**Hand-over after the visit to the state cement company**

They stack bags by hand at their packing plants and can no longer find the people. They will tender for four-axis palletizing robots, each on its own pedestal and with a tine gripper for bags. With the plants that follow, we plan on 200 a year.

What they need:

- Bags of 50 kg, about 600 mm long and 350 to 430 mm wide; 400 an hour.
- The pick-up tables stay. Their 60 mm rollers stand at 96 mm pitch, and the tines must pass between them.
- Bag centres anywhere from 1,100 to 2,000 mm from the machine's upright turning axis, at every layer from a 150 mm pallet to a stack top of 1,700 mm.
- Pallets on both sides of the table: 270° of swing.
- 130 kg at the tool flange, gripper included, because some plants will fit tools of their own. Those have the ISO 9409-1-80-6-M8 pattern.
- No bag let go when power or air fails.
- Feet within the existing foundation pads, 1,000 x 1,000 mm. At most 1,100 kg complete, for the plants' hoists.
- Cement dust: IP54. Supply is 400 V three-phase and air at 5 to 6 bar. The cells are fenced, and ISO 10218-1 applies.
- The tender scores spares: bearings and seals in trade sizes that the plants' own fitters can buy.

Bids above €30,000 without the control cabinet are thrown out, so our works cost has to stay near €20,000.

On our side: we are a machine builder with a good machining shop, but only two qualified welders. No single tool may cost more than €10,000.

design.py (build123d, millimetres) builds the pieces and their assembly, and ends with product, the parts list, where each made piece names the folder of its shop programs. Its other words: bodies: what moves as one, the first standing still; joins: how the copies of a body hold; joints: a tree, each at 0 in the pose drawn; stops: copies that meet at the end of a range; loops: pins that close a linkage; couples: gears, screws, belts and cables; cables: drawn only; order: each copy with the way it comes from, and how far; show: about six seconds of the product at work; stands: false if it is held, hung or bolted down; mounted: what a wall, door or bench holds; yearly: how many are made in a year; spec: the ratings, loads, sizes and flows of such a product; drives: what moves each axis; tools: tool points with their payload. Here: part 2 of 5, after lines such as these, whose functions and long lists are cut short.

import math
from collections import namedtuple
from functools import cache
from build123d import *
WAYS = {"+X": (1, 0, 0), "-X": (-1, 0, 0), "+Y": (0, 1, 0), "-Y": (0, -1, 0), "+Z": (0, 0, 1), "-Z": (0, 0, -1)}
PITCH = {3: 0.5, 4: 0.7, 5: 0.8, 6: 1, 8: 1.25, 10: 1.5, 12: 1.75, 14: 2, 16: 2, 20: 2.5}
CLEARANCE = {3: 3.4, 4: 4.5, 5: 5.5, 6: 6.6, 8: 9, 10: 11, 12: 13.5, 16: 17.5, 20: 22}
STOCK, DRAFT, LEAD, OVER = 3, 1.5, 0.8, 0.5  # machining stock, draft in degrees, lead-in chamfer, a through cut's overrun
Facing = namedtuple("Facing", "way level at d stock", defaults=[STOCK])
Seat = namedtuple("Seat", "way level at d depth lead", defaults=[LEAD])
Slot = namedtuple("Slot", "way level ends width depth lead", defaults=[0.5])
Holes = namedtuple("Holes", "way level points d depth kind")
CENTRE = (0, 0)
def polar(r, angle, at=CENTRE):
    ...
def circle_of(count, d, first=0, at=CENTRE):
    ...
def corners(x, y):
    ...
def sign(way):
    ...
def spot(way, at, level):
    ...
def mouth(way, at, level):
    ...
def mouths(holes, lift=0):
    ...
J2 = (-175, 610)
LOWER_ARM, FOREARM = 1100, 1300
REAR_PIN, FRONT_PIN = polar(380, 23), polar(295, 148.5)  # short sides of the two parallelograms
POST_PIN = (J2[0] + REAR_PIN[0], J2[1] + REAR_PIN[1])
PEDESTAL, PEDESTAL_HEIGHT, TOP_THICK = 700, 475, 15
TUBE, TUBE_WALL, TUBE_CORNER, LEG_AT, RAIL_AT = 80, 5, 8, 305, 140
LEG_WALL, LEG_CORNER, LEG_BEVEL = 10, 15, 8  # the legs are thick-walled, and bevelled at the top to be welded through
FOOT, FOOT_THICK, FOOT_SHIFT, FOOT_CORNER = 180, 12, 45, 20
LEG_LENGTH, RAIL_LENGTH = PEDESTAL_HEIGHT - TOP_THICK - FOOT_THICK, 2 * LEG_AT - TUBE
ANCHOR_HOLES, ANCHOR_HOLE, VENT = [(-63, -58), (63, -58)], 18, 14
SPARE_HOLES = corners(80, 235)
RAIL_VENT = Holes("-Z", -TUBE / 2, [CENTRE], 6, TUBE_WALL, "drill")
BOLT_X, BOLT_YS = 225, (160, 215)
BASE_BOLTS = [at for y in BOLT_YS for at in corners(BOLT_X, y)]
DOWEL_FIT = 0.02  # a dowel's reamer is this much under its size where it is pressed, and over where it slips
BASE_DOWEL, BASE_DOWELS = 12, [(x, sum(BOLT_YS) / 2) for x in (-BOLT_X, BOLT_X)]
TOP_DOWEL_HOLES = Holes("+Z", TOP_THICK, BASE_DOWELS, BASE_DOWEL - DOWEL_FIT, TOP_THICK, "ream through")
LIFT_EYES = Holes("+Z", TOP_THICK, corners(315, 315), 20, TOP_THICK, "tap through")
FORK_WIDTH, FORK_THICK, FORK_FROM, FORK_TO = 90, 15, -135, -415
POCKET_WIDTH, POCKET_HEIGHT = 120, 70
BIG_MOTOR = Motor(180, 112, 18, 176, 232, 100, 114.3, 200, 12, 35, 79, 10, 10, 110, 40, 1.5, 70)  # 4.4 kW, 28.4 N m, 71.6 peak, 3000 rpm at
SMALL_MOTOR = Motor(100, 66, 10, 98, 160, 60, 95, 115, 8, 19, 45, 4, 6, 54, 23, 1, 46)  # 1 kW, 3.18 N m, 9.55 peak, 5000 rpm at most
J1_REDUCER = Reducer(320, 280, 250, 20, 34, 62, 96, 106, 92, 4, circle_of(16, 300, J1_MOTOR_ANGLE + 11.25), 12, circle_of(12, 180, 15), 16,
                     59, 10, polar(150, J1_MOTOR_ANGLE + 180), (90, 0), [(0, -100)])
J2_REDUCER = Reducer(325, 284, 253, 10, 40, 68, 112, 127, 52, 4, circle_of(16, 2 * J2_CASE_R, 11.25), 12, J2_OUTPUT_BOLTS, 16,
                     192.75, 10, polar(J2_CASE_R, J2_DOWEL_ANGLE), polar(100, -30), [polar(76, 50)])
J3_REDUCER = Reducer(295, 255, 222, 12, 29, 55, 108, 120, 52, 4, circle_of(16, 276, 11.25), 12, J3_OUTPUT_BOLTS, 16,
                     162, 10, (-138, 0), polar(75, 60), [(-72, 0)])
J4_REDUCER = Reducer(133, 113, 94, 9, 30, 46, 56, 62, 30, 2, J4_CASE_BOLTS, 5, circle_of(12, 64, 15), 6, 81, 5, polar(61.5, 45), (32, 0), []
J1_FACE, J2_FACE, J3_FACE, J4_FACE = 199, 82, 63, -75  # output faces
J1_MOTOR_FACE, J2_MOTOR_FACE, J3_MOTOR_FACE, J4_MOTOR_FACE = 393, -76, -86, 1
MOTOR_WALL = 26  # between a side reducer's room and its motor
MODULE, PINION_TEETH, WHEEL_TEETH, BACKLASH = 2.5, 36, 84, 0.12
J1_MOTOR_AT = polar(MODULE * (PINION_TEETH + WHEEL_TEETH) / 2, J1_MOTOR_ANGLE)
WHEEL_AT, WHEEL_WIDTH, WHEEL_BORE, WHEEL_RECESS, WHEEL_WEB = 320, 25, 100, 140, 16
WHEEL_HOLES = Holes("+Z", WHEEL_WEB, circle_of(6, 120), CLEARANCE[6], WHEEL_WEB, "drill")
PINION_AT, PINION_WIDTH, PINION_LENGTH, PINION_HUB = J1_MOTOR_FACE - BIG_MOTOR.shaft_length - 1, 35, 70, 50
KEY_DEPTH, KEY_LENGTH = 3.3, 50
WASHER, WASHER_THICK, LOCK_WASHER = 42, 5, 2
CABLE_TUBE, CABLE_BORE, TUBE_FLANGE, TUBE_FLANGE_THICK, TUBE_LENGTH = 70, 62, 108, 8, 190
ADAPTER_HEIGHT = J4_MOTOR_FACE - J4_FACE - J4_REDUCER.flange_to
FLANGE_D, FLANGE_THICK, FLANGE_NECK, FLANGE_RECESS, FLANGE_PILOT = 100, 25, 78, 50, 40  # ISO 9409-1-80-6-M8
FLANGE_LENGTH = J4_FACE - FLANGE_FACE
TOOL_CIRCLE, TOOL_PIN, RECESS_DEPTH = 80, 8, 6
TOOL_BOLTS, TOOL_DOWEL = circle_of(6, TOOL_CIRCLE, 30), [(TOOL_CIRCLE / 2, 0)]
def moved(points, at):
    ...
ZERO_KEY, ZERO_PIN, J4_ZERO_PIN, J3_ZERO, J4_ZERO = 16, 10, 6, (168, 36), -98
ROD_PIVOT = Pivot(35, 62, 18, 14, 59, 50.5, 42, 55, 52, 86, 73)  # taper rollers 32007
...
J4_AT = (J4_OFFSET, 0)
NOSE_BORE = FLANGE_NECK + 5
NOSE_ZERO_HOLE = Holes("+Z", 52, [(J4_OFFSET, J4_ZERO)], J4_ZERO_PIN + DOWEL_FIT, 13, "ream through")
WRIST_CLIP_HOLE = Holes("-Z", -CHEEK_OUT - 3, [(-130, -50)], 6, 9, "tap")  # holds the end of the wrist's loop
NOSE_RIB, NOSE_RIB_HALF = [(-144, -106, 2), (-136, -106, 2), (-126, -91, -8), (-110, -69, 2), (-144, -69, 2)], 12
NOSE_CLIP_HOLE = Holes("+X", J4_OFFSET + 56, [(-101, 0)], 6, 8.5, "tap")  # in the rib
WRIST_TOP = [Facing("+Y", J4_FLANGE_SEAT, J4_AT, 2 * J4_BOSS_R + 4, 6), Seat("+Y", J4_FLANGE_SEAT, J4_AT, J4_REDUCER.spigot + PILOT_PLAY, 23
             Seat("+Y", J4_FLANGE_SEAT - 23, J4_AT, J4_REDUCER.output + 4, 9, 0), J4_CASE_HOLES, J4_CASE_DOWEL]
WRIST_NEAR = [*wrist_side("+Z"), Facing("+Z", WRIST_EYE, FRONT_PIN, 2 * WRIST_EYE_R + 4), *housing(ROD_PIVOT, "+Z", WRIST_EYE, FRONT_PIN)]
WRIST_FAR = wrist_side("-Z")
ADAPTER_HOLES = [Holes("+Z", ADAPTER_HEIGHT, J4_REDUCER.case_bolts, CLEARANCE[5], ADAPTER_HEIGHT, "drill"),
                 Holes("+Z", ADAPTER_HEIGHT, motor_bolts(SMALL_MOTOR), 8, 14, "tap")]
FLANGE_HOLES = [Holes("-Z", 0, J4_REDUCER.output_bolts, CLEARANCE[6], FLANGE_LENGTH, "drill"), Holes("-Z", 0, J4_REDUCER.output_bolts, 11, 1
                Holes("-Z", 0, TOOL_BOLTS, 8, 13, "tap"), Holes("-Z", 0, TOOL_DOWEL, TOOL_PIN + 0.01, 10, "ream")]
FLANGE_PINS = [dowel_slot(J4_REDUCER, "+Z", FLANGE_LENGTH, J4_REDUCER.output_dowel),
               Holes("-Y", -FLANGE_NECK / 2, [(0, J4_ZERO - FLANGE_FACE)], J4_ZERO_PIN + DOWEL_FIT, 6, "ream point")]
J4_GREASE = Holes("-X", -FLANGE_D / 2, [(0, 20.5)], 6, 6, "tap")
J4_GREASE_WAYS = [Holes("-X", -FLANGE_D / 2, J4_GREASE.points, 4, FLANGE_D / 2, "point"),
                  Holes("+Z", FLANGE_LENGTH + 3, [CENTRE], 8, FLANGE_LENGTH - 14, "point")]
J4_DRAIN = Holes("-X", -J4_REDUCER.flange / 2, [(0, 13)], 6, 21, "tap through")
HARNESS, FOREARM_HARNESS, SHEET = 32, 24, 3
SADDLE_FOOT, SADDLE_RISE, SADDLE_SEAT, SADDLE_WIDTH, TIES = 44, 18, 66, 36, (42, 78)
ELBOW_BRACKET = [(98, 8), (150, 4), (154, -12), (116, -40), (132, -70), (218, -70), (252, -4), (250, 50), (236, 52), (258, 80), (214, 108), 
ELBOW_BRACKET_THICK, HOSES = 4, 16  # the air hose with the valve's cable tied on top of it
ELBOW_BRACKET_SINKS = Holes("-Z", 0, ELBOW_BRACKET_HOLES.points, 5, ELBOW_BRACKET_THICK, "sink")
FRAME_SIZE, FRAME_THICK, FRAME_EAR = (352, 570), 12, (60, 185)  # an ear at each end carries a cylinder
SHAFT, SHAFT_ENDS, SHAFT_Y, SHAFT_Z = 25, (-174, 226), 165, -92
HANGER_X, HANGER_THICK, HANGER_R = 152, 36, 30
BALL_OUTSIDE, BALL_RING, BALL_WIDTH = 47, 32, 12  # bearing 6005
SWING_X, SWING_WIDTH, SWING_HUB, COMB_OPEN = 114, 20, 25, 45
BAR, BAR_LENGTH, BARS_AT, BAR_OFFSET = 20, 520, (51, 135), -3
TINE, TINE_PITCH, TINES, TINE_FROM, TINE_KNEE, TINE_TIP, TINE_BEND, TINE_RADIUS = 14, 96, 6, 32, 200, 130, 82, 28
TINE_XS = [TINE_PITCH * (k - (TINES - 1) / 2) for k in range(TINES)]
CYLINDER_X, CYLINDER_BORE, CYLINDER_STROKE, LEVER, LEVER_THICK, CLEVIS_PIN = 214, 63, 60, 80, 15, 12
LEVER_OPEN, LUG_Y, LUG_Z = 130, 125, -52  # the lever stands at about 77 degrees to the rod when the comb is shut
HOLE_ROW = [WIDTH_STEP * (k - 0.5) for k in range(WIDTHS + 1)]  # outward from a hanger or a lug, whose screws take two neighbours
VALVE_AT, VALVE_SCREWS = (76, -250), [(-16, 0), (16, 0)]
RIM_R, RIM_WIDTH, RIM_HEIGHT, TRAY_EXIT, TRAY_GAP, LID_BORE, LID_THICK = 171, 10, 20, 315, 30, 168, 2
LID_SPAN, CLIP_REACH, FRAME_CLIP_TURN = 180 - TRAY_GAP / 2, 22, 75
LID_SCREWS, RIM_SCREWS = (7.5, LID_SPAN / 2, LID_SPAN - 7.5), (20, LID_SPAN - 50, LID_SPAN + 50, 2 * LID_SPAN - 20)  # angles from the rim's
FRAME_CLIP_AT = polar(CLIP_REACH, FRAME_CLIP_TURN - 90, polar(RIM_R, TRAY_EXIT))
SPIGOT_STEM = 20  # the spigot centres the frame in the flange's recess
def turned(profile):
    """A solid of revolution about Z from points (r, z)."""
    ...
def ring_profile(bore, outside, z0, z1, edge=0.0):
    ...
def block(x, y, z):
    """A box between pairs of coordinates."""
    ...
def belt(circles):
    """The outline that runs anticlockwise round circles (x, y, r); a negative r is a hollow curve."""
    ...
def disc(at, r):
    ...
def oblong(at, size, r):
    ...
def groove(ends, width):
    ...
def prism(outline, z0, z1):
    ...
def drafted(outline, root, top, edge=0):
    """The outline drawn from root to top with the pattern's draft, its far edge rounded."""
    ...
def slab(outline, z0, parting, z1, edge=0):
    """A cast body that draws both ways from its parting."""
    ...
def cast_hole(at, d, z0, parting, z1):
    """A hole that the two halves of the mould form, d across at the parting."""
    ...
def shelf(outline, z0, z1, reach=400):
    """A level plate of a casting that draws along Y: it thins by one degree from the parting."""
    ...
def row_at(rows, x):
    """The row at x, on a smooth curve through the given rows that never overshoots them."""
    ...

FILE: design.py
def beam(rows, parting, edge, span=None, wall=0, count=24):
    """A link lofted through rounded, drafted box sections; with a wall, the room inside it."""
    x0, x1 = span or (rows[0][0], rows[-1][0])
    slope, sections = math.tan(math.radians(DRAFT)), []
    for k in range(count):
        x, y0, y1, z0, z1 = row_at(rows, x0 + (x1 - x0) * k / (count - 1))
        y0, y1, z0, z1 = y0 + wall, y1 - wall, z0 + wall, z1 - wall
        up, down = edge + slope * (z1 - parting), edge + slope * (parting - z0)
        outline = belt([(y1 - down, z0 + edge, edge), (y1 - edge, parting, edge), (y1 - up, z1 - edge, edge), (y0 + up, z1 - edge, edge),
                        (y0 + edge, parting, edge), (y0 + down, z0 + edge, edge)])
        sections.append(Plane.YZ.offset(x) * outline.outer_wire())
    return Solid.make_loft(sections)


def hole_profile(holes):
    r, depth = holes.d / 2, holes.depth
    if holes.kind == "tap":
        core, end = r - PITCH[holes.d] / 2, depth + 2 * PITCH[holes.d]
        return [(0, STOCK), (r, STOCK), (r, -depth), (core, -depth), (core, -end), (0, -end)]
    if holes.kind == "ream":
        return [(0, STOCK), (r, STOCK), (r, -depth), (r - 0.15, -depth), (r - 0.15, -depth - 1), (0, -depth - 1)]
    if holes.kind == "sink":  # for ISO 10642 heads
        rim, r = 1.12 * holes.d + 0.1, CLEARANCE[holes.d] / 2
        return [(0, 1), (rim, 1), (rim, 0), (r, r - rim), (r, -depth), (0, -depth)]
    return [(0, STOCK), (r, STOCK), (r, -depth), (0, -depth - 0.6 * r * ("point" in holes.kind))]


def slot_outline(slot, lift=0, wider=0):
    """A slot's outline in the piece, that far above its mouth and that much wider all round."""
    a, b = (spot(slot.way, at, slot.level + sign(slot.way) * lift) for at in slot.ends)
    return Plane(a, x_dir=b - a, z_dir=WAYS[slot.way]) * groove([CENTRE, ((b - a).length, 0)], slot.width + 2 * wider)


def machine(*features):
    """Cuts facings, seats, slots and holes from the piece that is being built."""
    cutters = []
    for f in features:
        if isinstance(f, Facing):
            cutters.append(mouth(f.way, f.at, f.level) * Solid.make_cylinder(f.d / 2, f.stock + 1))
        elif isinstance(f, Seat):
            r = f.d / 2
            rim = [(r + f.lead, 0.5), (r + f.lead, 0), (r, -f.lead)] if f.lead else [(r, 0.5)]
            cutters.append(mouth(f.way, f.at, f.level) * turned([(0, 0.5), *rim, (r, -f.depth), (0, -f.depth)]))
        elif isinstance(f, Slot):
            levels = [(0.5, f.lead), (0, f.lead), (-f.lead, 0), (-f.depth, 0)]
            cutters.append(Solid.make_loft([slot_outline(f, z, wider).outer_wire() for z, wider in levels], ruled=True))
        else:
            cutter = turned(hole_profile(f))
            cutters += [place * cutter for place in mouths(f)]
    add(cutters, mode=Mode.SUBTRACT)


def gear_outline(teeth):
    """Involute teeth of 20 degrees, one of them on +X."""
    pitch, pressure = MODULE * teeth / 2, math.radians(20)
    base, root, tip = pitch * math.cos(pressure), pitch - 1.25 * MODULE, pitch + MODULE
    neck = root + 0.3 * MODULE
    start = max(base, neck + 0.1)

    def half(r):
        a = math.acos(min(base / r, 1))
        return math.degrees((math.pi * MODULE / 2 - BACKLASH) / (2 * pitch) + math.tan(pressure) - pressure - math.tan(a) + a)

    edges, foot = [], half(start) + math.degrees(0.2 * MODULE / root)
    for k in range(teeth):
        mid, step = 360 * k / teeth, 360 / teeth
        rise, fall = ([polar(r, mid + s * half(r)) for r in (start, (start + tip) / 2, tip)] for s in (-1, 1))
        gap = [fall[0], polar(neck, mid + half(start)), polar(root, mid + foot), polar(root, mid + step - foot), polar(neck, mid + step - half(start)),
               polar(start, mid + step - half(start))]
        edges += [Edge.make_three_point_arc(*rise), Edge.make_three_point_arc(rise[2], polar(tip, mid), fall[2]), Edge.make_three_point_arc(*fall[::-1]),
                  *map(Edge.make_line, gap, gap[1:])]
    return Face(Wire(edges))


SIDE = Plane.XZ.location  # from a link's view (Z toward the near side) to the robot's


# ================================================================ castings: first as cast, with stock, then machined
@cache
def base_body():
    inner, outer = RIB_ANGLES
    with BuildPart() as base:
        add(turned([(0, -STOCK), (BASE_FOOT_R, -STOCK), (BASE_TOP_R, BASE_HEIGHT), (NECK_R + 2, BASE_HEIGHT), (NECK_R, NECK_TOP + STOCK),
                    (0, NECK_TOP + STOCK)]))
        fillet(base.edges().filter_by(GeomType.CIRCLE).filter_by_position(Axis.Z, BASE_HEIGHT - 1, BASE_HEIGHT + 1), 7)
        add(drafted(oblong((BOX_END + 5.8 - 90, 0), (180, 2 * BOX_HALF + 8), 10), -STOCK, BASE_HEIGHT - 1, 5))
        add(Solid.make_loft([Pos(0, 0, z) * oblong((x + 40, 0), (80, 2 * half), 10).outer_wire() for z, x, half in BASE_FRONT], ruled=True))
        add(drafted(disc(STOP_AT, STOP_BOSS_R), BASE_HEIGHT - 10, STOP_BOSS, 3))
        foot = belt([(*polar(165, inner), 14), (FEET - 10, (FEET - 10) * math.tan(math.radians(inner)), 14), (FEET - 34, FEET - 34, 38),
                     ((FEET - 10) / math.tan(math.radians(outer)), FEET - 10, 14), (*polar(165, outer), 14)])
        quarter = [drafted(foot, -STOCK, FEET_THICK, 5), drafted(oblong((BOLT_X, sum(BOLT_YS) / 2), (52, 106), 24), FEET_THICK - 5, PAD_TOP + STOCK)]
        for angle, reach in zip(RIB_ANGLES, (272, 284)):
            sections = [Pos(0, 0, FEET_THICK - 6) * oblong(((160 + reach) / 2, 0), (reach - 160, 19), 6),
                        Pos(0, 0, BASE_HEIGHT - 6) * oblong((173, 0), (22, 14), 6)]
            quarter.append(Rot(0, 0, angle) * Solid.make_loft([s.outer_wire() for s in sections], ruled=True))
        half = quarter + [s.mirror(Plane.YZ) for s in quarter]
        add(half + [s.mirror(Plane.XZ) for s in half])
        add([drafted(disc(CENTRE, CABLE_TUBE / 2 - STOCK), NECK_TOP + STOCK + 1, NECK_CEILING - STOCK),
             drafted(disc(CENTRE, J1_REDUCER.output / 2 - STOCK), NECK_TOP + STOCK + 1, J1_FACE + STOCK, 3)], mode=Mode.SUBTRACT)
    return base.part


@cache
def base_room():
    """What the core leaves: the room for the cables, and its way out over a sill to the connector plate."""
    with BuildPart() as room:
        add(turned([(0, -STOCK), (BASE_FOOT_R - BASE_WALL, -STOCK), (BASE_TOP_R - BASE_WALL + 3, BASE_HEIGHT - BASE_WALL),
                    (NECK_R - NECK_WALL + 3, BASE_HEIGHT - BASE_WALL),
                    (NECK_R - NECK_WALL, NECK_CEILING - STOCK), (0, NECK_CEILING - STOCK)]))
        fillet(room.edges().filter_by(GeomType.CIRCLE).filter_by_position(Axis.Z, 1, NECK_TOP), 5)
        add(drafted(oblong((BOX_END - 60, 0), (200, 2 * (BOX_HALF - NECK_WALL)), 10), -STOCK, BOX_CEILING, 6))
        add(drafted(disc(STOP_AT, STOP_BOSS_R), BOX_CEILING + 1, STOP_BOSS - STOP_FOOT - 10, 6), mode=Mode.SUBTRACT)
        add(block((BOX_END - NECK_WALL, BOX_END + 5), (-BOX_HALF, BOX_HALF), (-STOCK, SILL)), mode=Mode.SUBTRACT)
    return room.part


def make_base():
    with BuildPart() as base:
        add(base_body())
        add(base_room(), mode=Mode.SUBTRACT)
        split(bisect_by=Plane.XY)
        split(bisect_by=Plane.YZ.offset(BOX_END), keep=Keep.BOTTOM)
        add([prism(oblong(at, (60, 114), 28), PAD_TOP, PAD_TOP + 2 * STOCK) for at in corners(BOLT_X, sum(BOLT_YS) / 2)], mode=Mode.SUBTRACT)
        add(prism(groove(BASE_GROOVE, ZERO_KEY), BASE_GROOVE_FLOOR, BASE_HEIGHT + 5), mode=Mode.SUBTRACT)
        width = BASE_DOWEL_HOLE.d
        extrude(groove(BASE_DOWEL_SLOT, width), BASE_DOWEL_HOLE.depth, mode=Mode.SUBTRACT)
        for lead_in in (disc(BASE_DOWELS[0], width / 2 + DOWEL_LEAD), groove(BASE_DOWEL_SLOT, width + 2 * DOWEL_LEAD)):
            extrude(lead_in, 2 * DOWEL_LEAD, taper=45, mode=Mode.SUBTRACT)
        machine(*BASE_TOP, *BASE_UNDER, BASE_SPARE, BASE_HOLES, BASE_HOLDS, BASE_HOLD_HEADS, PANEL_HOLES, J1_DRAIN, *J1_DRAIN_WAYS)
    return base.part


def cheek_fillet():
    """Fills the corner between the cheek's near face and the deck, from the deck's rim to the post's plinth."""
    with BuildPart() as cove:
        with BuildSketch(Plane.YZ), Locations((1 - CHEEK_NEAR - CHEEK_FILLET, DECK_TOP - 2 + CHEEK_FILLET)):
            Rectangle(CHEEK_FILLET + 1, CHEEK_FILLET + 1, align=(Align.MIN, Align.MAX))
            Circle(CHEEK_FILLET, mode=Mode.SUBTRACT)
        extrude(amount=BAND_R, both=True)
        add(prism(disc(CENTRE, BAND_R + 1), DECK_UNDER, WALL_TOP), mode=Mode.INTERSECT)
        split(bisect_by=Plane.YZ.offset(POST_FOOT[0] + 10), keep=Keep.BOTTOM)
    return cove.part


@cache
def turntable_body():
    with BuildPart() as body:
        add(turned([(0, SKIRT_BOTTOM - 7), (DRUM_R, SKIRT_BOTTOM - STOCK), (DRUM_R, BAND_AT - 3), (BAND_R, BAND_AT), (BAND_R, DECK_UNDER + 12),
                    (0, DECK_UNDER + 12)]))
        add(shelf(belt(DECK), DECK_UNDER, DECK_TOP))
        add(shelf(belt(MOTOR_PAD), DECK_UNDER + 2, J1_MOTOR_FACE + 6))
        add(shelf(belt(PINION_BULGE), 279, DECK_TOP - 10))
        cheek = slab(belt(CHEEK), CHEEK_FAR, 0, CHEEK_NEAR, 5)
        boss = Pos(*J2) * turned([(0, CHEEK_FAR + 1), (CHEEK_R - 7, CHEEK_FAR + 1), (MOTOR_BOSS_R, -54), (MOTOR_BOSS_R - 1, J2_MOTOR_FACE - STOCK),
                                  (0, J2_MOTOR_FACE - STOCK)])
        post = slab(belt(POST), -4, 0, POST_NEAR, 3)
        plinth = drafted(oblong((sum(POST_FOOT) / 2, 445), (POST_FOOT[1] - POST_FOOT[0] - 10, 168), 16), 0, POST_NEAR + 18, 12)
        ledge = drafted(oblong((sum(POST_FOOT) / 2 - 6, WALL_TOP - 9), (POST_FOOT[1] - POST_FOOT[0] - 12, 22), 8), 0, POST_NEAR + 26, 3)
        stop_boss = slab(disc(J2_STOP_AT, J2_STOP_BOSS_R), CHEEK_FAR + 2, 0, J2_STOP_BOSS, 2)
        lift = drafted(oblong((J2[0], LIFT_TOP - 38), (LIFT_WIDTH, 84), 3), 0,
                       J2_MOTOR_FACE + 1).fuse(drafted(oblong((J2[0], LIFT_TOP - 21), (LIFT_WIDTH, 50), 3), 0, CHEEK_NEAR - 1))
        add([SIDE * s for s in (cheek, boss, lift, post, plinth, ledge, stop_boss, slab(belt(J1_LUG), -J1_LUG_HALF, 0, J1_LUG_HALF, 4))])
        add(cheek_fillet())
        step = Pos(*J2) * turned([(0, J2_STOP_BOSS + 1), (CHEEK_R + 2.3, J2_STOP_BOSS + 1), (CHEEK_R + 1, J2_FLANGE_SEAT + STOCK), (0, J2_FLANGE_SEAT + STOCK)])
        reliefs = [drafted(disc(polar(CHEEK_R, angle, J2), r), CHEEK_NEAR + 1, J2_FLANGE_SEAT + STOCK, RELIEF_FILLET) for angle, r in CHEEK_RELIEFS]
        recesses = [*reliefs, drafted(belt(POST_RECESS), POST_NEAR + 1, 34, 6), drafted(oblong(*PLINTH_POCKET, 18), POST_NEAR + 19, 10, 8)]
        arch = drafted(belt(ARCH), CHEEK_NEAR + 1, -1).fuse(drafted(belt(ARCH), CHEEK_FAR - 1, 1))
        add([SIDE * s for s in (step, *recesses, arch, cast_hole(POST_PIN, cored(ROD_PIVOT), -5, 0, POST_NEAR + 1))], mode=Mode.SUBTRACT)
    return body.part


def reducer_room(r, seat, motor, shoulder):
    """The core that leaves a side reducer's room and its input's way, with a print at each end."""
    wide, way, floor = r.spigot / 2 - STOCK, INPUT_CORE / 2, motor + MOTOR_WALL
    return turned([(0, seat + 40), (wide - 1, seat + 40), (wide, seat + STOCK), (wide - 2, floor + 16), (shoulder, floor), (way, floor), (way, motor - STOCK),
                   (way - 1, motor - 40), (0, motor - 40)])


def tip_room():
    r, half = MAIN_PIVOT.pin / 2 - 4, TIP_HALF + STOCK
    return Pos(*TIP) * turned([(0, -half - 30), (r - 1.5, -half - 30), (r - 0.8, -half), (r, 0), (r - 0.8, half), (r - 1.5, half + 30), (0, half + 30)])


def shoulder_room():
    return SIDE * Pos(*J2) * reducer_room(J2_REDUCER, J2_FLANGE_SEAT, J2_MOTOR_FACE, 118)


def elbow_room():
    return reducer_room(J3_REDUCER, J3_FLANGE_SEAT, J3_MOTOR_FACE, 110)


@cache
def turntable_room(print_length=10):
    """What the drum's core leaves: rooms for the reducer, the wheel and the pinion."""
    wide, narrow, low = J1_REDUCER.flange / 2 - 2, J1_REDUCER.spigot / 2 - 2.5, SKIRT_BOTTOM - print_length
    with BuildPart() as room:
        add(turned([(0, low), (wide, low), (wide, J1_FLANGE_SEAT - STOCK), (narrow, J1_FLANGE_SEAT - STOCK), (narrow, GEAR_ROOM - 7),
                    (narrow - 4, GEAR_ROOM - STOCK), (0, GEAR_ROOM - STOCK)]))
        add(Pos(*J1_MOTOR_AT) * turned([(0, PINION_AT - 20), (26, PINION_AT - 20), (28, PINION_AT - 7), (PINION_WAY / 2 + 2, PINION_AT - 5),
                                        (PINION_WAY / 2 + 2, GEAR_ROOM - 1), (0, GEAR_ROOM - 1)]))
    return room.part


def make_turntable():
    with BuildPart() as turntable:
        add(turntable_body())
        add([turntable_room(), shoulder_room()], mode=Mode.SUBTRACT)
        split(bisect_by=Plane.XY.offset(LIFT_TOP), keep=Keep.BOTTOM)
        add([prism(belt(MOTOR_SEAT), J1_MOTOR_FACE, J1_MOTOR_FACE + 10), block((-200, 300), (-300, BRACKET_EDGE), (BRACKET_SEAT, DECK_TOP + 1)),
             prism(groove(LUG_GROOVE, ZERO_KEY), SKIRT_BOTTOM, LUG_GROOVE_FLOOR)], mode=Mode.SUBTRACT)
        machine(*TURNTABLE_UNDER, *TURNTABLE_TOP, *TURNTABLE_NEAR, *TURNTABLE_FAR, J1_MOTOR_HOLES, J1_GREASE, LIFT_HOLE)
    return turntable.part


@cache
def balancer_bracket_casting():
    x0, x1 = BRACKET_X
    with BuildPart() as bracket:
        add(drafted(oblong(((x0 + x1) / 2, 0), (x1 - x0, 2 * BRACKET_HALF), 12), -STOCK, BRACKET_THICK, 3))
        add([drafted(oblong(*pad, 8), BRACKET_THICK - 4, BRACKET_FLOOR, 3) for pad in (BRACKET_WEB, BRACKET_TONGUE)])
        for y in (-UPRIGHT_AT, UPRIGHT_AT):
            levels = [(BRACKET_THICK - 4, x0 + 10, 6, 31), (60, x0 + 14, 5, 29), (UPRIGHT_TOP, x0 + 42, STOCK, 25)]
            sections = [Pos(0, 0, z) * oblong(((front + UPRIGHT_FACE + stock) / 2, y), (UPRIGHT_FACE + stock - front, thick), 4)
                        for z, front, stock, thick in levels]
            add(Solid.make_loft([s.outer_wire() for s in sections], ruled=True))
    return bracket.part


def make_balancer_bracket():
    with BuildPart() as bracket:
        add(balancer_bracket_casting())
        split(bisect_by=Plane.XY)
        for y in (-UPRIGHT_AT, UPRIGHT_AT):
            add(block((UPRIGHT_FACE, UPRIGHT_FACE + 10), (y - 26, y + 26), (CLEVIS_FROM - 2, UPRIGHT_TOP + 1)), mode=Mode.SUBTRACT)
        machine(*BRACKET_UNDER, BRACKET_SPOTS, UPRIGHT_HOLES)
    return bracket.part

@cache
def lower_arm_body():
    with BuildPart() as arm:
        add(beam(LOWER_ARM_ROWS, ARM_PARTING, ARM_EDGE))
        dogs = belt(DOG), belt([(x, -y, r) for x, y, r in DOG[::-1]])
        add([Rot(0, 0, angle) * slab(dog, DOG_FACES[0], ARM_PARTING, DOG_FACES[1], 3) for angle, dog in zip(DOG_ANGLES, dogs)])
        add(drafted(disc(CENTRE, HUB_R + 8), ARM_FAR - 1, HUB_FAR - STOCK, 3), mode=Mode.SUBTRACT)
        add([slab(disc(CENTRE, HUB_R), HUB_FAR - STOCK, ARM_PARTING, HUB_RIM, 4),
             slab(disc(ELBOW, HEAD_R), ARM_FAR - STOCK, ARM_PARTING, HEAD_FACE + STOCK, 3)])
        add([drafted(belt(BOTTOM_LUG), ARM_PARTING, HUB_RIM - 3, 4), drafted(belt(REAR_LUG), ARM_PARTING, HUB_RIM - 5, 4)])
        add([drafted(disc(CENTRE, HUB_CUP_R), 176, HUB_FLOOR, 3), drafted(oblong(*HUB_RELIEF, 10), 176, HUB_RIM + 1, 4)], mode=Mode.SUBTRACT)
        add(slab(disc(BALANCER_CRANK, 42), HUB_FAR + 1, ARM_PARTING, CRANK_FACE + STOCK, 3))
        add([drafted(disc(at, 31), level - 20, level + STOCK, 3) for at, level, _ in SADDLE_BOSSES])
        add(cast_hole(ELBOW, MAIN_PIVOT.pin - 8, ARM_FAR - STOCK - 1, ARM_PARTING, HEAD_FACE + STOCK + 1), mode=Mode.SUBTRACT)
    return arm.part


def lower_arm_prints(top=180):
    return [drafted(oblong((x, 0), WINDOW_SIZE, 20), ARM_PARTING, top) for x in ARM_WINDOWS]


@cache
def lower_arm_room():
    dent = slab(disc(SCOOP_AT, SCOOP.d / 2 + SCOOP_WALL), ARM_FAR, ARM_PARTING, 180)
    return beam(LOWER_ARM_ROWS, ARM_PARTING, 6, ARM_ROOM, ARM_WALL, 18).cut(dent)


def make_lower_arm():
    with BuildPart() as arm:
        add(lower_arm_body())
        add([lower_arm_room(), *lower_arm_prints()], mode=Mode.SUBTRACT)
        machine(*ARM_NEAR, *ARM_THROUGH, *ARM_FAR_SIDE, J2_DRAIN, J3_DRAIN, J2_ZERO_HOLE, ARM_SPARE_SPOT, ARM_SPARE)
    return arm.part


@cache
def forearm_body():
    with BuildPart() as arm:
        add(beam(FOREARM_ROWS, 0, FOREARM_EDGE))
        add(slab(belt(ROOT_LUG), -ROOT_LUG_HALF, 0, ROOT_LUG_HALF, 5))
        add(drafted(disc(CENTRE, ROOT_R + 2.5), 52, J3_FLANGE_SEAT + STOCK), mode=Mode.SUBTRACT)
        near, far = J3_FLANGE_SEAT + STOCK - 0.5, J3_MOTOR_FACE - STOCK
        add(turned([(0, near), (ROOT_R, near), (ROOT_R + 0.5, 0), (ROOT_R - 0.5, -30), (ROOT_R - 7, -56), (MOTOR_SEAT_R + 0.5, far + 10), (MOTOR_SEAT_R, far),
                    (0, far)]))
        add([slab(disc(TIP, TIP_R), -TIP_NECK_AT, 0, TIP_NECK_AT, 3), slab(disc(TIP, TIP_NECK_R + 1), -TIP_HALF - STOCK, 0, TIP_HALF + STOCK, 2)])
        add([slab(oblong((x, level + 12), (30, 24), 5), -13, 0, 13, 2) for x, level in CLIP_PADS])
        add(slab(oblong((ROOT_SADDLE[0], ROOT_PAD_FACE - STOCK + ROOT_PAD[1] / 2), ROOT_PAD, 5), ROOT_PAD_FAR, 0, 5, 2))
    return arm.part


def forearm_prints(reach=60):
    return [slab(oblong((x, 0), (SLOT_SIZE[0] + 2, SLOT_SIZE[1] + 2), 10), -reach, 0, reach) for x in FOREARM_SLOTS]


@cache
def forearm_room():
    return beam(FOREARM_ROWS, 0, 6, FOREARM_ROOM, FOREARM_WALL, 20)


def make_forearm():
    with BuildPart() as arm:
        add(forearm_body())
        add([forearm_room(), *forearm_prints(), elbow_room(), tip_room()], mode=Mode.SUBTRACT)
        split(bisect_by=Plane.ZX.offset(ROOT_PAD_FACE))
        machine(*FOREARM_NEAR, *FOREARM_FAR, *CLIP_HOLES, ROOT_SADDLE_HOLES, J3_GREASE, J3_ZERO_HOLE, PIN_LOCK)
    return arm.part


@cache
def plate_casting():
    with BuildPart() as plate:
        add(slab(belt(PLATE), PLATE_FAR + 4, PLATE_PARTING, PLATE_NEAR - 1, 4))
        add(drafted(belt(PLATE_RECESS), PLATE_NEAR, PLATE_NEAR - 6, 3), mode=Mode.SUBTRACT)
        add(slab(disc(CENTRE, 50), PLATE_FAR, PLATE_PARTING, PLATE_HUB + STOCK, 2))
        add([slab(disc(at, EYE - 1), PLATE_FAR - STOCK, PLATE_PARTING, PLATE_NEAR + STOCK, 2) for at in (REAR_PIN, FRONT_PIN)])
        add([cast_hole(at, d, PLATE_FAR - 5, PLATE_PARTING, PLATE_HUB + 5)
             for at, d in ((CENTRE, cored(MAIN_PIVOT)), (REAR_PIN, ROD_PIVOT.pin - 8), (FRONT_PIN, ROD_PIVOT.pin - 8))], mode=Mode.SUBTRACT)
    return plate.part


def make_plate():
    with BuildPart() as plate:
        add(plate_casting())
        machine(*PLATE_NEAR_SIDE, *PLATE_FAR_SIDE)
    return plate.part


def rod_strip(length, bow, depth, x0, x1):
    """A band of that depth from x0 to x1 along a rod's middle line, which is straight or bows toward -Y."""
    if not bow:
        return oblong(((x0 + x1) / 2, 0), (x1 - x0, depth), 7)
    radius = (length**2 / 4 + bow**2) / (2 * bow)
    centre = (length / 2, radius - bow)
    a0, a1 = (270 + math.degrees(math.asin((x - length / 2) / radius)) for x in (x0, x1))
    out, inside = ([polar(radius + s * depth / 2, a, centre) for a in (a0, (a0 + a1) / 2, a1)] for s in (1, -1))
    band = Face(Wire([Edge.make_three_point_arc(*out), Edge.make_line(out[2], inside[2]), Edge.make_three_point_arc(*inside[::-1]),
                      Edge.make_line(inside[0], out[0])]))
    return band.fillet_2d(7, band.vertices())


def rod_casting(length, bow, depth, mid, bays, bearing_eye, pin_eye):
    """An I-section rod with cross ribs, a long eye for two bearings and a short one for a pin."""
    step = (length - 2 * (EYE + 4)) / bays
    with BuildPart() as rod:
        add(slab(rod_strip(length, bow, depth, 12, length - 12), mid - ROD_THICK / 2, mid, mid + ROD_THICK / 2, 3))
        for k in range(bays):
            recess = rod_strip(length, bow, depth - 2 * ROD_RIM, EYE + 4 + k * step + ROD_RIB / 2, EYE + 4 + (k + 1) * step - ROD_RIB / 2)
            add([drafted(recess, mid + s * (ROD_THICK / 2 + 1), mid + s * ROD_WEB / 2, 4) for s in (1, -1)], mode=Mode.SUBTRACT)
        add([slab(disc(bearing_eye, EYE + 1), ROD_FAR - STOCK, mid, ROD_NEAR + STOCK, 3),
             slab(disc(pin_eye, EYE - 1), mid - EYE_THICK / 2 - STOCK, mid, mid + EYE_THICK / 2 + STOCK, 3)])
        add([cast_hole(at, d, ROD_FAR - 5, mid, ROD_NEAR + 5) for at, d in ((bearing_eye, cored(ROD_PIVOT)), (pin_eye, ROD_PIVOT.pin - 8))], mode=Mode.SUBTRACT)
    return rod.part


def rear_rod_casting():
    return rod_casting(LOWER_ARM, REAR_ROD_BOW, REAR_ROD_DEPTH, REAR_ROD_MID, 2, ELBOW, CENTRE)


def upper_rod_casting():
    return rod_casting(FOREARM, 0, UPPER_ROD_DEPTH, UPPER_ROD_MID, 3, CENTRE, TIP)


def make_rear_rod():
    with BuildPart() as rod:
        add(rear_rod_casting())
        machine(*REAR_ROD_NEAR, *REAR_ROD_FAR)
    return rod.part


def make_upper_rod():
    with BuildPart() as rod:
        add(upper_rod_casting())
        machine(*UPPER_ROD_NEAR, *UPPER_ROD_FAR)
    return rod.part


@cache
def wrist_outside():
    """The two cheeks with their outer bosses, which the mould forms."""
    with BuildPart() as cheeks:
        add([drafted(belt(NEAR_CHEEK), CHEEK_IN, CHEEK_OUT, 3), drafted(belt(FAR_CHEEK), -CHEEK_IN, -CHEEK_OUT - 3, 3),
             drafted(belt(CHEEK_RIM), CHEEK_IN, CHEEK_OUT + 4, 3)])
        add([drafted(disc(CENTRE, WRIST_BOSS_R + 1), s * CHEEK_IN, s * (WRIST_BOSS + STOCK), 2) for s in (1, -1)])
        add(drafted(disc(FRONT_PIN, WRIST_EYE_R + 1), CHEEK_IN, WRIST_EYE + STOCK, 5))
        holes = [(WRIST_WINDOW, 2 * WRIST_WINDOW_R), (FRONT_PIN, cored(ROD_PIVOT))]
        add([cast_hole(at, d, -WRIST_EYE, CHEEK_IN, WRIST_EYE + 5) for at, d in holes], mode=Mode.SUBTRACT)
        add(cast_hole(CENTRE, cored(MAIN_PIVOT), -WRIST_EYE, 0, WRIST_EYE), mode=Mode.SUBTRACT)
    return cheeks.part


@cache
def wrist_inside():
    """Floor, reducer boss and inner bosses, which the core between the cheeks forms."""
    upright = mouth("+Y", J4_AT, 0)
    with BuildPart() as inside:
        add([prism(belt(WRIST_FLOOR), -CHEEK_IN, CHEEK_IN), prism(belt(NOSE_RIB), -NOSE_RIB_HALF, NOSE_RIB_HALF)])
        add(upright * turned([(0, NOSE_END), (47, NOSE_END), (49, NOSE_END + 2), (54, -86), (J4_BOSS_R - 3, -80), (J4_BOSS_R, -77),
                              (J4_BOSS_R, J4_FLANGE_SEAT + STOCK), (0, J4_FLANGE_SEAT + STOCK)]))
        add([drafted(disc(CENTRE, INNER_BOSS_R), s * CHEEK_IN, s * (TIP_HALF + GAP), 3) for s in (1, -1)])
        bore = [(0, NOSE_END - 1), (NOSE_BORE / 2, NOSE_END - 1), (NOSE_BORE / 2, -73), (45, -73), (46, -64), (53, -64), (54, 0), (0, 0)]
        add([upright * turned(bore), cast_hole(CENTRE, cored(MAIN_PIVOT), -WRIST_EYE, 0, WRIST_EYE)], mode=Mode.SUBTRACT)
    return inside.part


def make_wrist():
    with BuildPart() as wrist:
        add([wrist_outside(), wrist_inside()])
        machine(*WRIST_TOP, *WRIST_NEAR, *WRIST_FAR, NOSE_ZERO_HOLE, WRIST_CLIP_HOLE, NOSE_CLIP_HOLE)
    return wrist.part


# ================================================================ pedestal, fork pockets and sheet
def box_tube(width, height, length, wall=TUBE_WALL, corner=TUBE_CORNER):
    with BuildPart() as tube:
        with BuildSketch(Plane.YZ):
            RectangleRounded(width, height, corner)
            RectangleRounded(width - 2 * wall, height - 2 * wall, corner - wall, mode=Mode.SUBTRACT)
        extrude(amount=length / 2, both=True)
    return tube.part


def make_leg():
    with BuildPart() as leg:
        add(box_tube(TUBE, TUBE, LEG_LENGTH, LEG_WALL, LEG_CORNER))
        chamfer(leg.faces().sort_by(Axis.X)[0].outer_wire().edges(), LEG_BEVEL)
    return leg.part


def make_rail():
    with BuildPart() as rail:
        add(box_tube(TUBE, TUBE, RAIL_LENGTH))
        machine(RAIL_VENT)
    return rail.part


def make_fork_pocket():
    return box_tube(POCKET_WIDTH, POCKET_HEIGHT, FORK_WIDTH)


def make_top_plate():
    with BuildPart() as plate:
        with BuildSketch():
            RectangleRounded(PEDESTAL, PEDESTAL, 4)
            with Locations(BASE_BOLTS):
                Circle(CLEARANCE[20] / 2, mode=Mode.SUBTRACT)
            with Locations(SPARE_HOLES):
                Circle(VENT / 2, mode=Mode.SUBTRACT)
        extrude(amount=TOP_THICK)
        machine(TOP_DOWEL_HOLES, LIFT_EYES)
    return plate.part


def make_foot():
    with BuildPart() as foot:
        with BuildSketch() as outline:
            Rectangle(FOOT, FOOT)
            fillet(outline.vertices().group_by(Axis.Y)[0], FOOT_CORNER)
            fillet(outline.vertices().group_by(Axis.Y)[-1], 4)
            with Locations(ANCHOR_HOLES):
                Circle(ANCHOR_HOLE / 2, mode=Mode.SUBTRACT)
            with Locations((0, FOOT_SHIFT)):
                Circle(VENT / 2, mode=Mode.SUBTRACT)  # drains the leg
        extrude(amount=FOOT_THICK)
    return foot.part


def make_fork_plate():
    with BuildPart() as plate:
        with BuildSketch():
            with Locations((0, (FORK_FROM + FORK_TO) / 2)):
                RectangleRounded(FORK_WIDTH, FORK_FROM - FORK_TO, 4)
            with Locations([(0, -y) for y in BOLT_YS]):
                Circle(CLEARANCE[20] / 2, mode=Mode.SUBTRACT)
        extrude(amount=FORK_THICK)
    return plate.part


def make_connector_plate():
    with BuildPart() as plate:
        with BuildSketch():
            with Locations((0, PANEL_MIDDLE)):
                RectangleRounded(*PANEL_SIZE, 5)
            holes = [(PANEL_SCREWS + [EARTH_STUD] + BUNDLE_HOLES.points, CLEARANCE[6]), *[([socket.at], socket.rear + 1) for socket in SOCKETS],
                     (SOCKET_SCREWS, CLEARANCE[4]), ([AIR_INLET], 16.5), ([CELL_AT], HOLDER + 0.5), (moved(BOARD_HOLES, BOARD_AT), CLEARANCE[3])]
            for points, d in holes:
                with Locations(points):
                    Circle(d / 2, mode=Mode.SUBTRACT)
        extrude(amount=PANEL_THICK)
    return plate.part


def make_bundle_bracket():
    """An L of sheet: the foot is screwed to the back of the connector plate, and the tongue reaches into the base."""
    t, under = BUNDLE_SHEET, BUNDLE_SEAT - BUNDLE_SHEET
    with BuildPart() as bracket:
        with BuildSketch(Plane.YZ) as section:
            Polygon((under, 0), (under, -BUNDLE_REACH), (BUNDLE_SEAT, -BUNDLE_REACH), (BUNDLE_SEAT, -t), (BUNDLE_FOOT, -t), (BUNDLE_FOOT, 0), align=None)
            for at, r in (((under, 0), 2 * t), ((BUNDLE_SEAT, -t), t)):
                fillet(section.vertices().sort_by_distance(at)[0], r)
        extrude(amount=SADDLE_WIDTH / 2, both=True)
        machine(BUNDLE_HOLES)
    return bracket.part


def make_battery_board():
    with BuildPart() as board:
        with BuildSketch():
            Rectangle(*BOARD_SIZE)
            with Locations(BOARD_HOLES):
                Circle(1.6, mode=Mode.SUBTRACT)
        extrude(amount=BOARD_THICK)
    return board.part


def make_hub_cover():
    with BuildPart() as cover:
        with BuildSketch():
            Circle(COVER_R)
            with Locations(BALANCER_CRANK):
                Circle(44, mode=Mode.SUBTRACT)
            with Locations(COVER_HOLES.points):
                Circle(CLEARANCE[5] / 2, mode=Mode.SUBTRACT)
            with Locations(J2_DRAIN.points):
                Circle(J2_DRAIN.d, mode=Mode.SUBTRACT)
        extrude(amount=COVER_THICK)
    return cover.part


def make_tube_grommet():
    """A rubber insert over the cable tube. Each lead goes in sideways through a slit, and the turntable's bore squeezes the slits shut."""
    with BuildPart() as grommet:
        with BuildSketch():
            Circle(GROMMET / 2)
            for d, angle, _ in LEADS.values():
                with PolarLocations(LEAD_RING, 1, angle):
                    Circle(d / 2, mode=Mode.SUBTRACT)
                    Rectangle(LEAD_RING, SLIT, align=(Align.MIN, Align.CENTER), mode=Mode.SUBTRACT)
        extrude(amount=GROMMET_THICK)
    return grommet.part


def make_saddle():
    """A Z of sheet: the foot is screwed to the lower arm or the deck and the harness is tied to the seat."""
    riser = SADDLE_FOOT / 2
    with BuildPart() as saddle:
        with BuildSketch(Plane.XZ) as section:
            Polygon((-riser, 0), (riser + SHEET, 0), (riser + SHEET, SADDLE_RISE), (riser + SADDLE_SEAT, SADDLE_RISE),
                    (riser + SADDLE_SEAT, SADDLE_RISE + SHEET),
                    (riser, SADDLE_RISE + SHEET), (riser, SHEET), (-riser, SHEET), align=None)
            for at, r in (((riser + SHEET, 0), 2 * SHEET), ((riser, SADDLE_RISE + SHEET), 2 * SHEET), ((riser, SHEET), SHEET),
                          ((riser + SHEET, SADDLE_RISE), SHEET)):
                fillet(section.vertices().sort_by_distance(at)[0], r)
        extrude(amount=SADDLE_WIDTH / 2, both=True)
        machine(Holes("+Z", SHEET, SADDLE_SCREWS, CLEARANCE[6], SHEET, "drill"))
    return saddle.part


def make_elbow_bracket():
    """A flat wing behind the triangular plate, which keeps the harness's loop out of the gap between the lower arm and the rear rod."""
    with BuildPart() as bracket:
        with BuildSketch() as outline:
            Polygon(*ELBOW_BRACKET, align=None)
            fillet(outline.vertices(), 3)
        extrude(amount=ELBOW_BRACKET_THICK)
        machine(ELBOW_BRACKET_SINKS)
    return bracket.part


def make_clevis_block():
    with BuildPart() as clevis:
        with BuildSketch() as outline:
            with Locations((0, CLEVIS_FROM)):
                Rectangle(CLEVIS_LENGTH, CLEVIS_TO - CLEVIS_FROM, align=Align.MIN)
            with Locations(CLEVIS_EYE):
                Circle(CLEVIS_LUG)
                Rectangle(CLEVIS_EYE[0] - CLEVIS_LENGTH, 2 * CLEVIS_LUG, align=(Align.MAX, Align.CENTER))
            fillet([v for v in outline.vertices() if abs(v.X - CLEVIS_LENGTH) < 0.1 and CLEVIS_FROM < v.Y < CLEVIS_TO], 9)
        extrude(amount=CLEVIS_THICK / 2, both=True)
        machine(CLEVIS_BORE, *CLEVIS_HOLES, CLEVIS_LOCK)
    return clevis.part


# ================================================================ turned pieces; a profile is a list of (r, z)
def revolved(profile, *features, coves=()):
    """coves: inside corners of the profile, each with its radius."""
    with BuildPart() as piece:
        with BuildSketch(Plane.XZ) as section:
            Polygon(*profile, align=None)
            for at, radius in coves:
                fillet(section.vertices().sort_by_distance(at)[0], radius)
        revolve(axis=Axis.Z)
        if features:
            machine(*features)
    return piece.part


CENTRE_HOLE = 2.02, 3.5  # radius and depth, 60 degrees


def centred(profile):
    """The profile with a centre hole in its tip."""
    tip = profile[-1][1]
    return [*profile[:-1], (CENTRE_HOLE[0], tip), (0, tip - CENTRE_HOLE[1])]


def pin_profile(head, head_thick, rounds, tip):
    """A headed pin. Its rounds (diameter, from, to) run from under the head to the chamfer at z = tip."""
    under, (d, _, end) = rounds[0][1], rounds[-1]
    return [(0, under - head_thick), (head / 2 - 1, under - head_thick), (head / 2, under - head_thick + 1), (head / 2, under),
            *[(size / 2, z) for size, *ends in rounds for z in ends], (d / 2 - tip + end, tip), (0, tip)]


def pin_tip(p):
    return GAP + housing_length(p) + NUT_WASHER - 1


def pin_seats(p):
    """The ground rounds of a pivot's pin: in its link, in the inner cone, and through the whole outer cone into the washer."""
    under = HEAD_THICK - EYE_THICK if p is ROD_PIVOT else J3_FACE + HEAD_THICK + 1 - HEAD_FACE
    return [(p.pin + PRESS, under, SLEEVE - 2), (p.pin + CONE_PRESS, SLEEVE - 1, SLEEVE + p.width + 1),
            (p.pin - CONE_SLIDE, SLEEVE + p.width + 2, pin_tip(p) - PIN_THREAD)]


def pivot_pin(p, stock=0):
    """stock: what the lathe leaves on the seats."""
    seats = [(d + 2 * stock, z0, z1) for d, z0, z1 in pin_seats(p)]
    profile = pin_profile(HEAD, HEAD_THICK, [*seats, (p.pin - CONE_SLIDE, seats[-1][2] + 0.5, pin_tip(p) - 1)], pin_tip(p))
    return profile if p is ROD_PIVOT else centred(profile)


def cap_profile(p, depth, mouth, recess=0):
    """The face that seats on the housing is z = 0; the spigot holds the outer cup through a shim, its mouth clears the cage and its recess the pin."""
    r, inside, end = (p.outside - PRESS - SLIDE) / 2, p.seal / 2, SHIM - depth
    step = [(inside, end + CAGE), (mouth / 2, end + CAGE)] if mouth > p.seal else []
    return [(0, recess), (inside, recess), *step, (mouth / 2, end), (r - 0.3, end), (r, end + 0.3), (r, 0), (p.cap / 2, 0), (p.cap / 2, CAP_THICK - 0.8),
            (p.cap / 2 - 0.8, CAP_THICK), (0, CAP_THICK)]


def cap_holes(p):
    return Holes("+Z", CAP_THICK, circle_of(4, p.screws, 45), 4, CAP_THICK, "sink")


def post_profile(length):
    """A post that is longer than its buffer tapers up to it."""
    r, foot, neck = STOP_POST / 2, (STOP_SEAT + PRESS) / 2, length - BUFFER_LENGTH
    return centred([(0, -STOP_FOOT), (foot - 1, -STOP_FOOT), (foot, 1 - STOP_FOOT), (foot, 0), (STOP_COLLAR / 2, 0), (STOP_COLLAR / 2, 2),
                    (min(STOP_SEAT / 2, r + neck - 3), 3), (r, neck), (r, length - 1), (r - 1, length), (0, length)])


WRIST_PIN_HALF = TIP_HALF + SLEEVE + MAIN_PIVOT.width
CRANK_COLLAR = BALANCER_PLANE - BALANCER_EYE / 2 - CRANK_FACE
CRANK_LENGTH, ANCHOR_LENGTH = CRANK_COLLAR + BALANCER_EYE + 0.5, 2 * UPRIGHT_AT + CLEVIS_THICK
# The wrist's bearings stand face to face and are set by the caps alone. Their pin is a push fit, locked by a set screw, with a thread to draw it.
WRIST_PIN_R = (MAIN_PIVOT.pin - 0.03) / 2
WRIST_PIN = centred([(0, -WRIST_PIN_HALF), (WRIST_PIN_R - 1.2, -WRIST_PIN_HALF), (WRIST_PIN_R, 1.2 - WRIST_PIN_HALF), (WRIST_PIN_R, WRIST_PIN_HALF - 4),
                     (WRIST_PIN_R - 1.5, WRIST_PIN_HALF), (0, WRIST_PIN_HALF)])
PULLER_THREAD = Holes("-Z", -WRIST_PIN_HALF, [CENTRE], 12, 20, "tap")
ROD_CAP, MAIN_CAP = (cap_profile(p, cup_depth(p), p.mouth, NUT_WASHER) for p in (ROD_PIVOT, MAIN_PIVOT))
WRIST_CAP = cap_profile(MAIN_PIVOT, WRIST_CUP_DEPTH, MAIN_PIVOT.seal)
ANCHOR_PIN = centred(pin_profile(52, 8, [(BALANCER_PIN - SLIDE, 0, ANCHOR_LENGTH - 1.2)], ANCHOR_LENGTH))
FOOT_R, JOURNAL_R = (CRANK_SEAT + PRESS) / 2, (CRANK_JOURNAL - SLIDE) / 2
CRANK_PIN = [(0, -PIN_FOOT), (FOOT_R - 1.2, -PIN_FOOT), (FOOT_R, 1.2 - PIN_FOOT), (FOOT_R, 0), (BALANCER_COLLAR / 2, 0), (BALANCER_COLLAR / 2, CRANK_COLLAR - 4),
             (BALANCER_COLLAR / 2 - 4, CRANK_COLLAR), (JOURNAL_R, CRANK_COLLAR), (JOURNAL_R, CRANK_LENGTH - 1), (JOURNAL_R - 1, CRANK_LENGTH), (0, CRANK_LENGTH)]
CRANK_COVES = [((FOOT_R, 0), CRANK_FILLET), ((JOURNAL_R, CRANK_COLLAR), CRANK_FILLET)]
CRANK_BORE = Holes("+Z", CRANK_LENGTH, [CENTRE], CLEARANCE[16], CRANK_LENGTH + PIN_FOOT, "drill")

END_WASHER, CRANK_END = ([(bore / 2, 0), *ring_profile(bore, d, 0, thick, 0.5)[1:5], (bore / 2, thick)]
                         for bore, d, thick in ((CLEARANCE[10], WASHER, WASHER_THICK), (CLEARANCE[16], CRANK_WASHER, CRANK_WASHER_THICK)))
SPIGOT_R, STEM_R = (FLANGE_RECESS - 0.03) / 2, (SPIGOT_STEM + PRESS) / 2
TOOL_SPIGOT = [(0, 2 - FRAME_THICK), (STEM_R - 0.8, 2 - FRAME_THICK), (STEM_R, 2.8 - FRAME_THICK), (STEM_R, 0), (SPIGOT_R, 0), (SPIGOT_R, RECESS_DEPTH - 2),
               (SPIGOT_R - 1, RECESS_DEPTH - 1), (0, RECESS_DEPTH - 1)]
CABLE_TUBE_PROFILE = [(CABLE_BORE / 2 + 3, -TUBE_FLANGE_THICK), (TUBE_FLANGE / 2, -TUBE_FLANGE_THICK), (TUBE_FLANGE / 2, 0), (CABLE_TUBE / 2, 0),
                      (CABLE_TUBE / 2, TUBE_LENGTH - 3),
                      (CABLE_TUBE / 2 - 1, TUBE_LENGTH), (CABLE_BORE / 2 + 1.5, TUBE_LENGTH), (CABLE_BORE / 2, TUBE_LENGTH - 1.5),
                      (CABLE_BORE / 2, 3 - TUBE_FLANGE_THICK)]
CABLE_TUBE_HOLES = Holes("-Z", -TUBE_FLANGE_THICK, TUBE_SCREWS.points, CLEARANCE[6], TUBE_FLANGE_THICK, "drill")
ADAPTER_ROOM, ADAPTER_SEAL = J4_REDUCER.length - J4_REDUCER.flange_to + 1, 42
ADAPTER = [(J4_REDUCER.output / 2 + 0.85, 0), (J4_REDUCER.flange / 2, 0), (J4_REDUCER.flange / 2, ADAPTER_HEIGHT - 0.5),
           (J4_REDUCER.flange / 2 - 0.5, ADAPTER_HEIGHT),
           (SMALL_MOTOR.spigot / 2 + 0.55, ADAPTER_HEIGHT), (SMALL_MOTOR.spigot / 2 + 0.05, ADAPTER_HEIGHT - 0.5),
           (SMALL_MOTOR.spigot / 2 + 0.05, ADAPTER_HEIGHT - 4),
           (ADAPTER_SEAL / 2 - 3, ADAPTER_HEIGHT - 4), (ADAPTER_SEAL / 2 - 3, ADAPTER_ROOM + SEAL), (ADAPTER_SEAL / 2, ADAPTER_ROOM + SEAL),
           (ADAPTER_SEAL / 2, ADAPTER_ROOM + 0.8), (ADAPTER_SEAL / 2 + 0.5, ADAPTER_ROOM), (J4_REDUCER.output / 2 + 0.05, ADAPTER_ROOM),
           (J4_REDUCER.output / 2 + 0.05, 0.8)]
TOOL_FLANGE = [(FLANGE_RECESS / 2 + 0.5, 0), (FLANGE_D / 2 - 1, 0), (FLANGE_D / 2, 1), (FLANGE_D / 2, FLANGE_THICK), (FLANGE_NECK / 2, FLANGE_THICK),
               (FLANGE_NECK / 2, FLANGE_LENGTH),
               (FLANGE_PILOT / 2, FLANGE_LENGTH), (FLANGE_PILOT / 2, FLANGE_LENGTH + 2.5), (FLANGE_PILOT / 2 - 0.5, FLANGE_LENGTH + 3), (0, FLANGE_LENGTH + 3),
               (0, RECESS_DEPTH), (FLANGE_RECESS / 2, RECESS_DEPTH), (FLANGE_RECESS / 2, 0.5)]
PINION_BORE, PINION_TIP, WHEEL_TIP = BIG_MOTOR.shaft + 0.02, MODULE * (PINION_TEETH + 2) / 2, MODULE * (WHEEL_TEETH + 2) / 2
PINION = [(PINION_BORE / 2, 0), (PINION_TIP, 0), (PINION_TIP, PINION_WIDTH), (PINION_HUB / 2, PINION_WIDTH), (PINION_HUB / 2, PINION_LENGTH),
          (PINION_BORE / 2 + 1, PINION_LENGTH), (PINION_BORE / 2, PINION_LENGTH - 1)]
WHEEL = [(WHEEL_BORE / 2 + 0.82, 0), (WHEEL_TIP, 0), (WHEEL_TIP, WHEEL_WIDTH), (WHEEL_RECESS / 2, WHEEL_WIDTH), (WHEEL_RECESS / 2, WHEEL_WEB + 1),
         (WHEEL_RECESS / 2 - 1, WHEEL_WEB),
         (WHEEL_BORE / 2 + 0.02, WHEEL_WEB), (WHEEL_BORE / 2 + 0.02, 0.8)]


def sleeve_profile(p):
    return ring_profile(p.pin + PRESS + SLIDE, p.sleeve, 0, SLEEVE, 0.5)


def spacer_profile(p):
    return ring_profile(p.seal, p.outside - 0.2, 0, SPACER)


def cone_spacer_profile(p, stock=0):
    return ring_profile(p.pin + 0.2, p.pin + 6, -stock, SPACER + stock)


def make_rod_pin():
    return revolved(pivot_pin(ROD_PIVOT))


def make_elbow_pin():
    return revolved(pivot_pin(MAIN_PIVOT))


def make_wrist_pin():
    return revolved(WRIST_PIN, PULLER_THREAD)


def make_rod_sleeve():
    return revolved(sleeve_profile(ROD_PIVOT))


def make_main_sleeve():
    return revolved(sleeve_profile(MAIN_PIVOT))


def make_rod_spacer():
    return revolved(spacer_profile(ROD_PIVOT))


def make_main_spacer():
    return revolved(spacer_profile(MAIN_PIVOT))


def make_rod_cone_spacer():
    return revolved(cone_spacer_profile(ROD_PIVOT))


def make_main_cone_spacer():
    return revolved(cone_spacer_profile(MAIN_PIVOT))


def make_rod_cap():
    return revolved(ROD_CAP, cap_holes(ROD_PIVOT))


def make_main_cap():
    return revolved(MAIN_CAP, cap_holes(MAIN_PIVOT))


def make_wrist_cap():
    return revolved(WRIST_CAP, cap_holes(MAIN_PIVOT))


def make_swivel_stop():
    return revolved(post_profile(J1_POST_LENGTH))


def make_shoulder_stop():
    return revolved(post_profile(J2_POST_LENGTH))


def make_crank_pin():
    return revolved(CRANK_PIN, CRANK_BORE, coves=CRANK_COVES)


def make_crank_washer():
    return revolved(CRANK_END)


def make_anchor_pin():
    return revolved(ANCHOR_PIN)


def make_end_washer():
    return revolved(END_WASHER)


def make_cable_tube():
    return revolved(CABLE_TUBE_PROFILE, CABLE_TUBE_HOLES)


def make_motor_adapter():
    return revolved(ADAPTER, *ADAPTER_HOLES, J4_DRAIN)


def make_tool_flange():
    return revolved(TOOL_FLANGE, *FLANGE_HOLES, *FLANGE_PINS, J4_GREASE, *J4_GREASE_WAYS)


def make_tool_spigot():
    return revolved(TOOL_SPIGOT)


def make_swivel_pinion():
    with BuildPart() as pinion:
        add(revolved(PINION))
        add(prism(gear_outline(PINION_TEETH), -1, PINION_LENGTH + 1), mode=Mode.INTERSECT)
        add(block((0, BIG_MOTOR.shaft / 2 + KEY_DEPTH), (-BIG_MOTOR.key / 2, BIG_MOTOR.key / 2), (0, PINION_LENGTH)), mode=Mode.SUBTRACT)
    return pinion.part


def make_swivel_wheel():
    with BuildPart() as wheel:
        extrude(gear_outline(WHEEL_TEETH), WHEEL_WIDTH)
        add(turned([(0, 0), WHEEL[0], *WHEEL[:2:-1], (0, WHEEL_WIDTH)]), mode=Mode.SUBTRACT)
        machine(WHEEL_HOLES)
    return wheel.part


# ================================================================ gripper
HANGER_ROWS = [at for s in HOLE_ROW for at in corners(HANGER_X, SHAFT_Y + s)]
EAR_HOLES = [(side * CYLINDER_X, -side * (LUG_Y + s)) for side in (-1, 1) for s in HOLE_ROW[:2]]
RIM_HOLES = [Holes("-Z", 0, [polar(RIM_R, angle) for angle in RIM_SCREWS], 4, 10, "tap"),
             Holes("+Z", RIM_HEIGHT, [polar(RIM_R, k * LID_SPAN + angle) for k in range(2) for angle in LID_SCREWS], 4, 10, "tap")]
FRAME_CLIP_HOLE = Holes("+Z", 0, [FRAME_CLIP_AT], 6, FRAME_THICK, "tap through")
FRAME_HOLES = [Holes("+Z", 0, TOOL_BOLTS + HANGER_ROWS + EAR_HOLES, CLEARANCE[8], FRAME_THICK, "drill"),
               Holes("+Z", 0, [polar(RIM_R, TRAY_EXIT + TRAY_GAP / 2 + angle) for angle in RIM_SCREWS], CLEARANCE[4], FRAME_THICK, "drill"),
               Holes("+Z", 0, TOOL_DOWEL, TOOL_PIN - DOWEL_FIT, FRAME_THICK, "ream through"), Holes("+Z", 0, [CENTRE], SPIGOT_STEM, FRAME_THICK, "ream through"),
               Holes("+Z", 0, moved(VALVE_SCREWS, VALVE_AT), 4, FRAME_THICK, "tap through"), FRAME_CLIP_HOLE]
HANGER_DROP, LUG_DROP = -SHAFT_Z - FRAME_THICK, -LUG_Z - FRAME_THICK
HANGER_SEATS = [Seat("+Z", HANGER_THICK / 2, CENTRE, BALL_OUTSIDE - PRESS / 2, BALL_WIDTH, 0.5),
                Seat("+Z", HANGER_THICK / 2 - BALL_WIDTH, CENTRE, BALL_OUTSIDE - 6, HANGER_THICK - BALL_WIDTH, 0)]
HANGER_HOLES = Holes("+Y", HANGER_DROP, [(s, 0) for s in HOLE_ROW[:2]], 8, 18, "tap")
LUG_HOLES = [Holes("+Z", LEVER_THICK / 2, [CENTRE], CLEVIS_PIN, LEVER_THICK, "ream through"), Holes("+Y", LUG_DROP, [(-s, 0) for s in HOLE_ROW], 8, 15, "tap")]
SWING_UNDER, CROSS_PIN = BAR_OFFSET + BAR / 2, 8 - DOWEL_FIT
SWING_HOLES = [Holes("+Z", SWING_WIDTH / 2, [CENTRE], SHAFT + DOWEL_FIT, SWING_WIDTH, "ream through"),
               Holes("+Y", SWING_HUB, [(u, 0) for u in BARS_AT], CLEARANCE[8], SWING_HUB - SWING_UNDER, "drill"),
               Holes("-X", -SWING_HUB, [CENTRE], CROSS_PIN, 2 * SWING_HUB + 3, "ream through")]
LEVER_HOLES = [Holes("+Z", LEVER_THICK / 2, [CENTRE], SHAFT + DOWEL_FIT, LEVER_THICK, "ream through"),
               Holes("+Z", LEVER_THICK / 2, [(LEVER, 0)], CLEVIS_PIN, LEVER_THICK, "ream through"),
               Holes("+Y", SWING_HUB, [CENTRE], CROSS_PIN, 2 * SWING_HUB, "ream through")]
LEVER_ANGLE = LEVER_OPEN + 90 - COMB_OPEN  # from the comb's arm
# The arms' pins lie across the cylinder's push, so that their holes pass where the shaft's bending stress is nil.
# The holes' edges carry 145 MPa with the rated bag, and 320 with a comb stalled at 0.6 MPa.
SHAFT_PINS = [(-SWING_X, 0), (SWING_X, 0), (CYLINDER_X, LEVER_ANGLE + 90)]  # along the shaft, direction
BAR_HOLES = [Holes("+X", BAR / 2, [(0, z) for z in TINE_XS], TINE + SLIDE, BAR, "ream through"),
             Holes("+Y", BAR / 2, [(0, z) for z in (-SWING_X, SWING_X)], 8, BAR, "tap through")]
COLLAR = HANGER_X - HANGER_THICK / 2 - SWING_X - SWING_WIDTH / 2 - 0.1
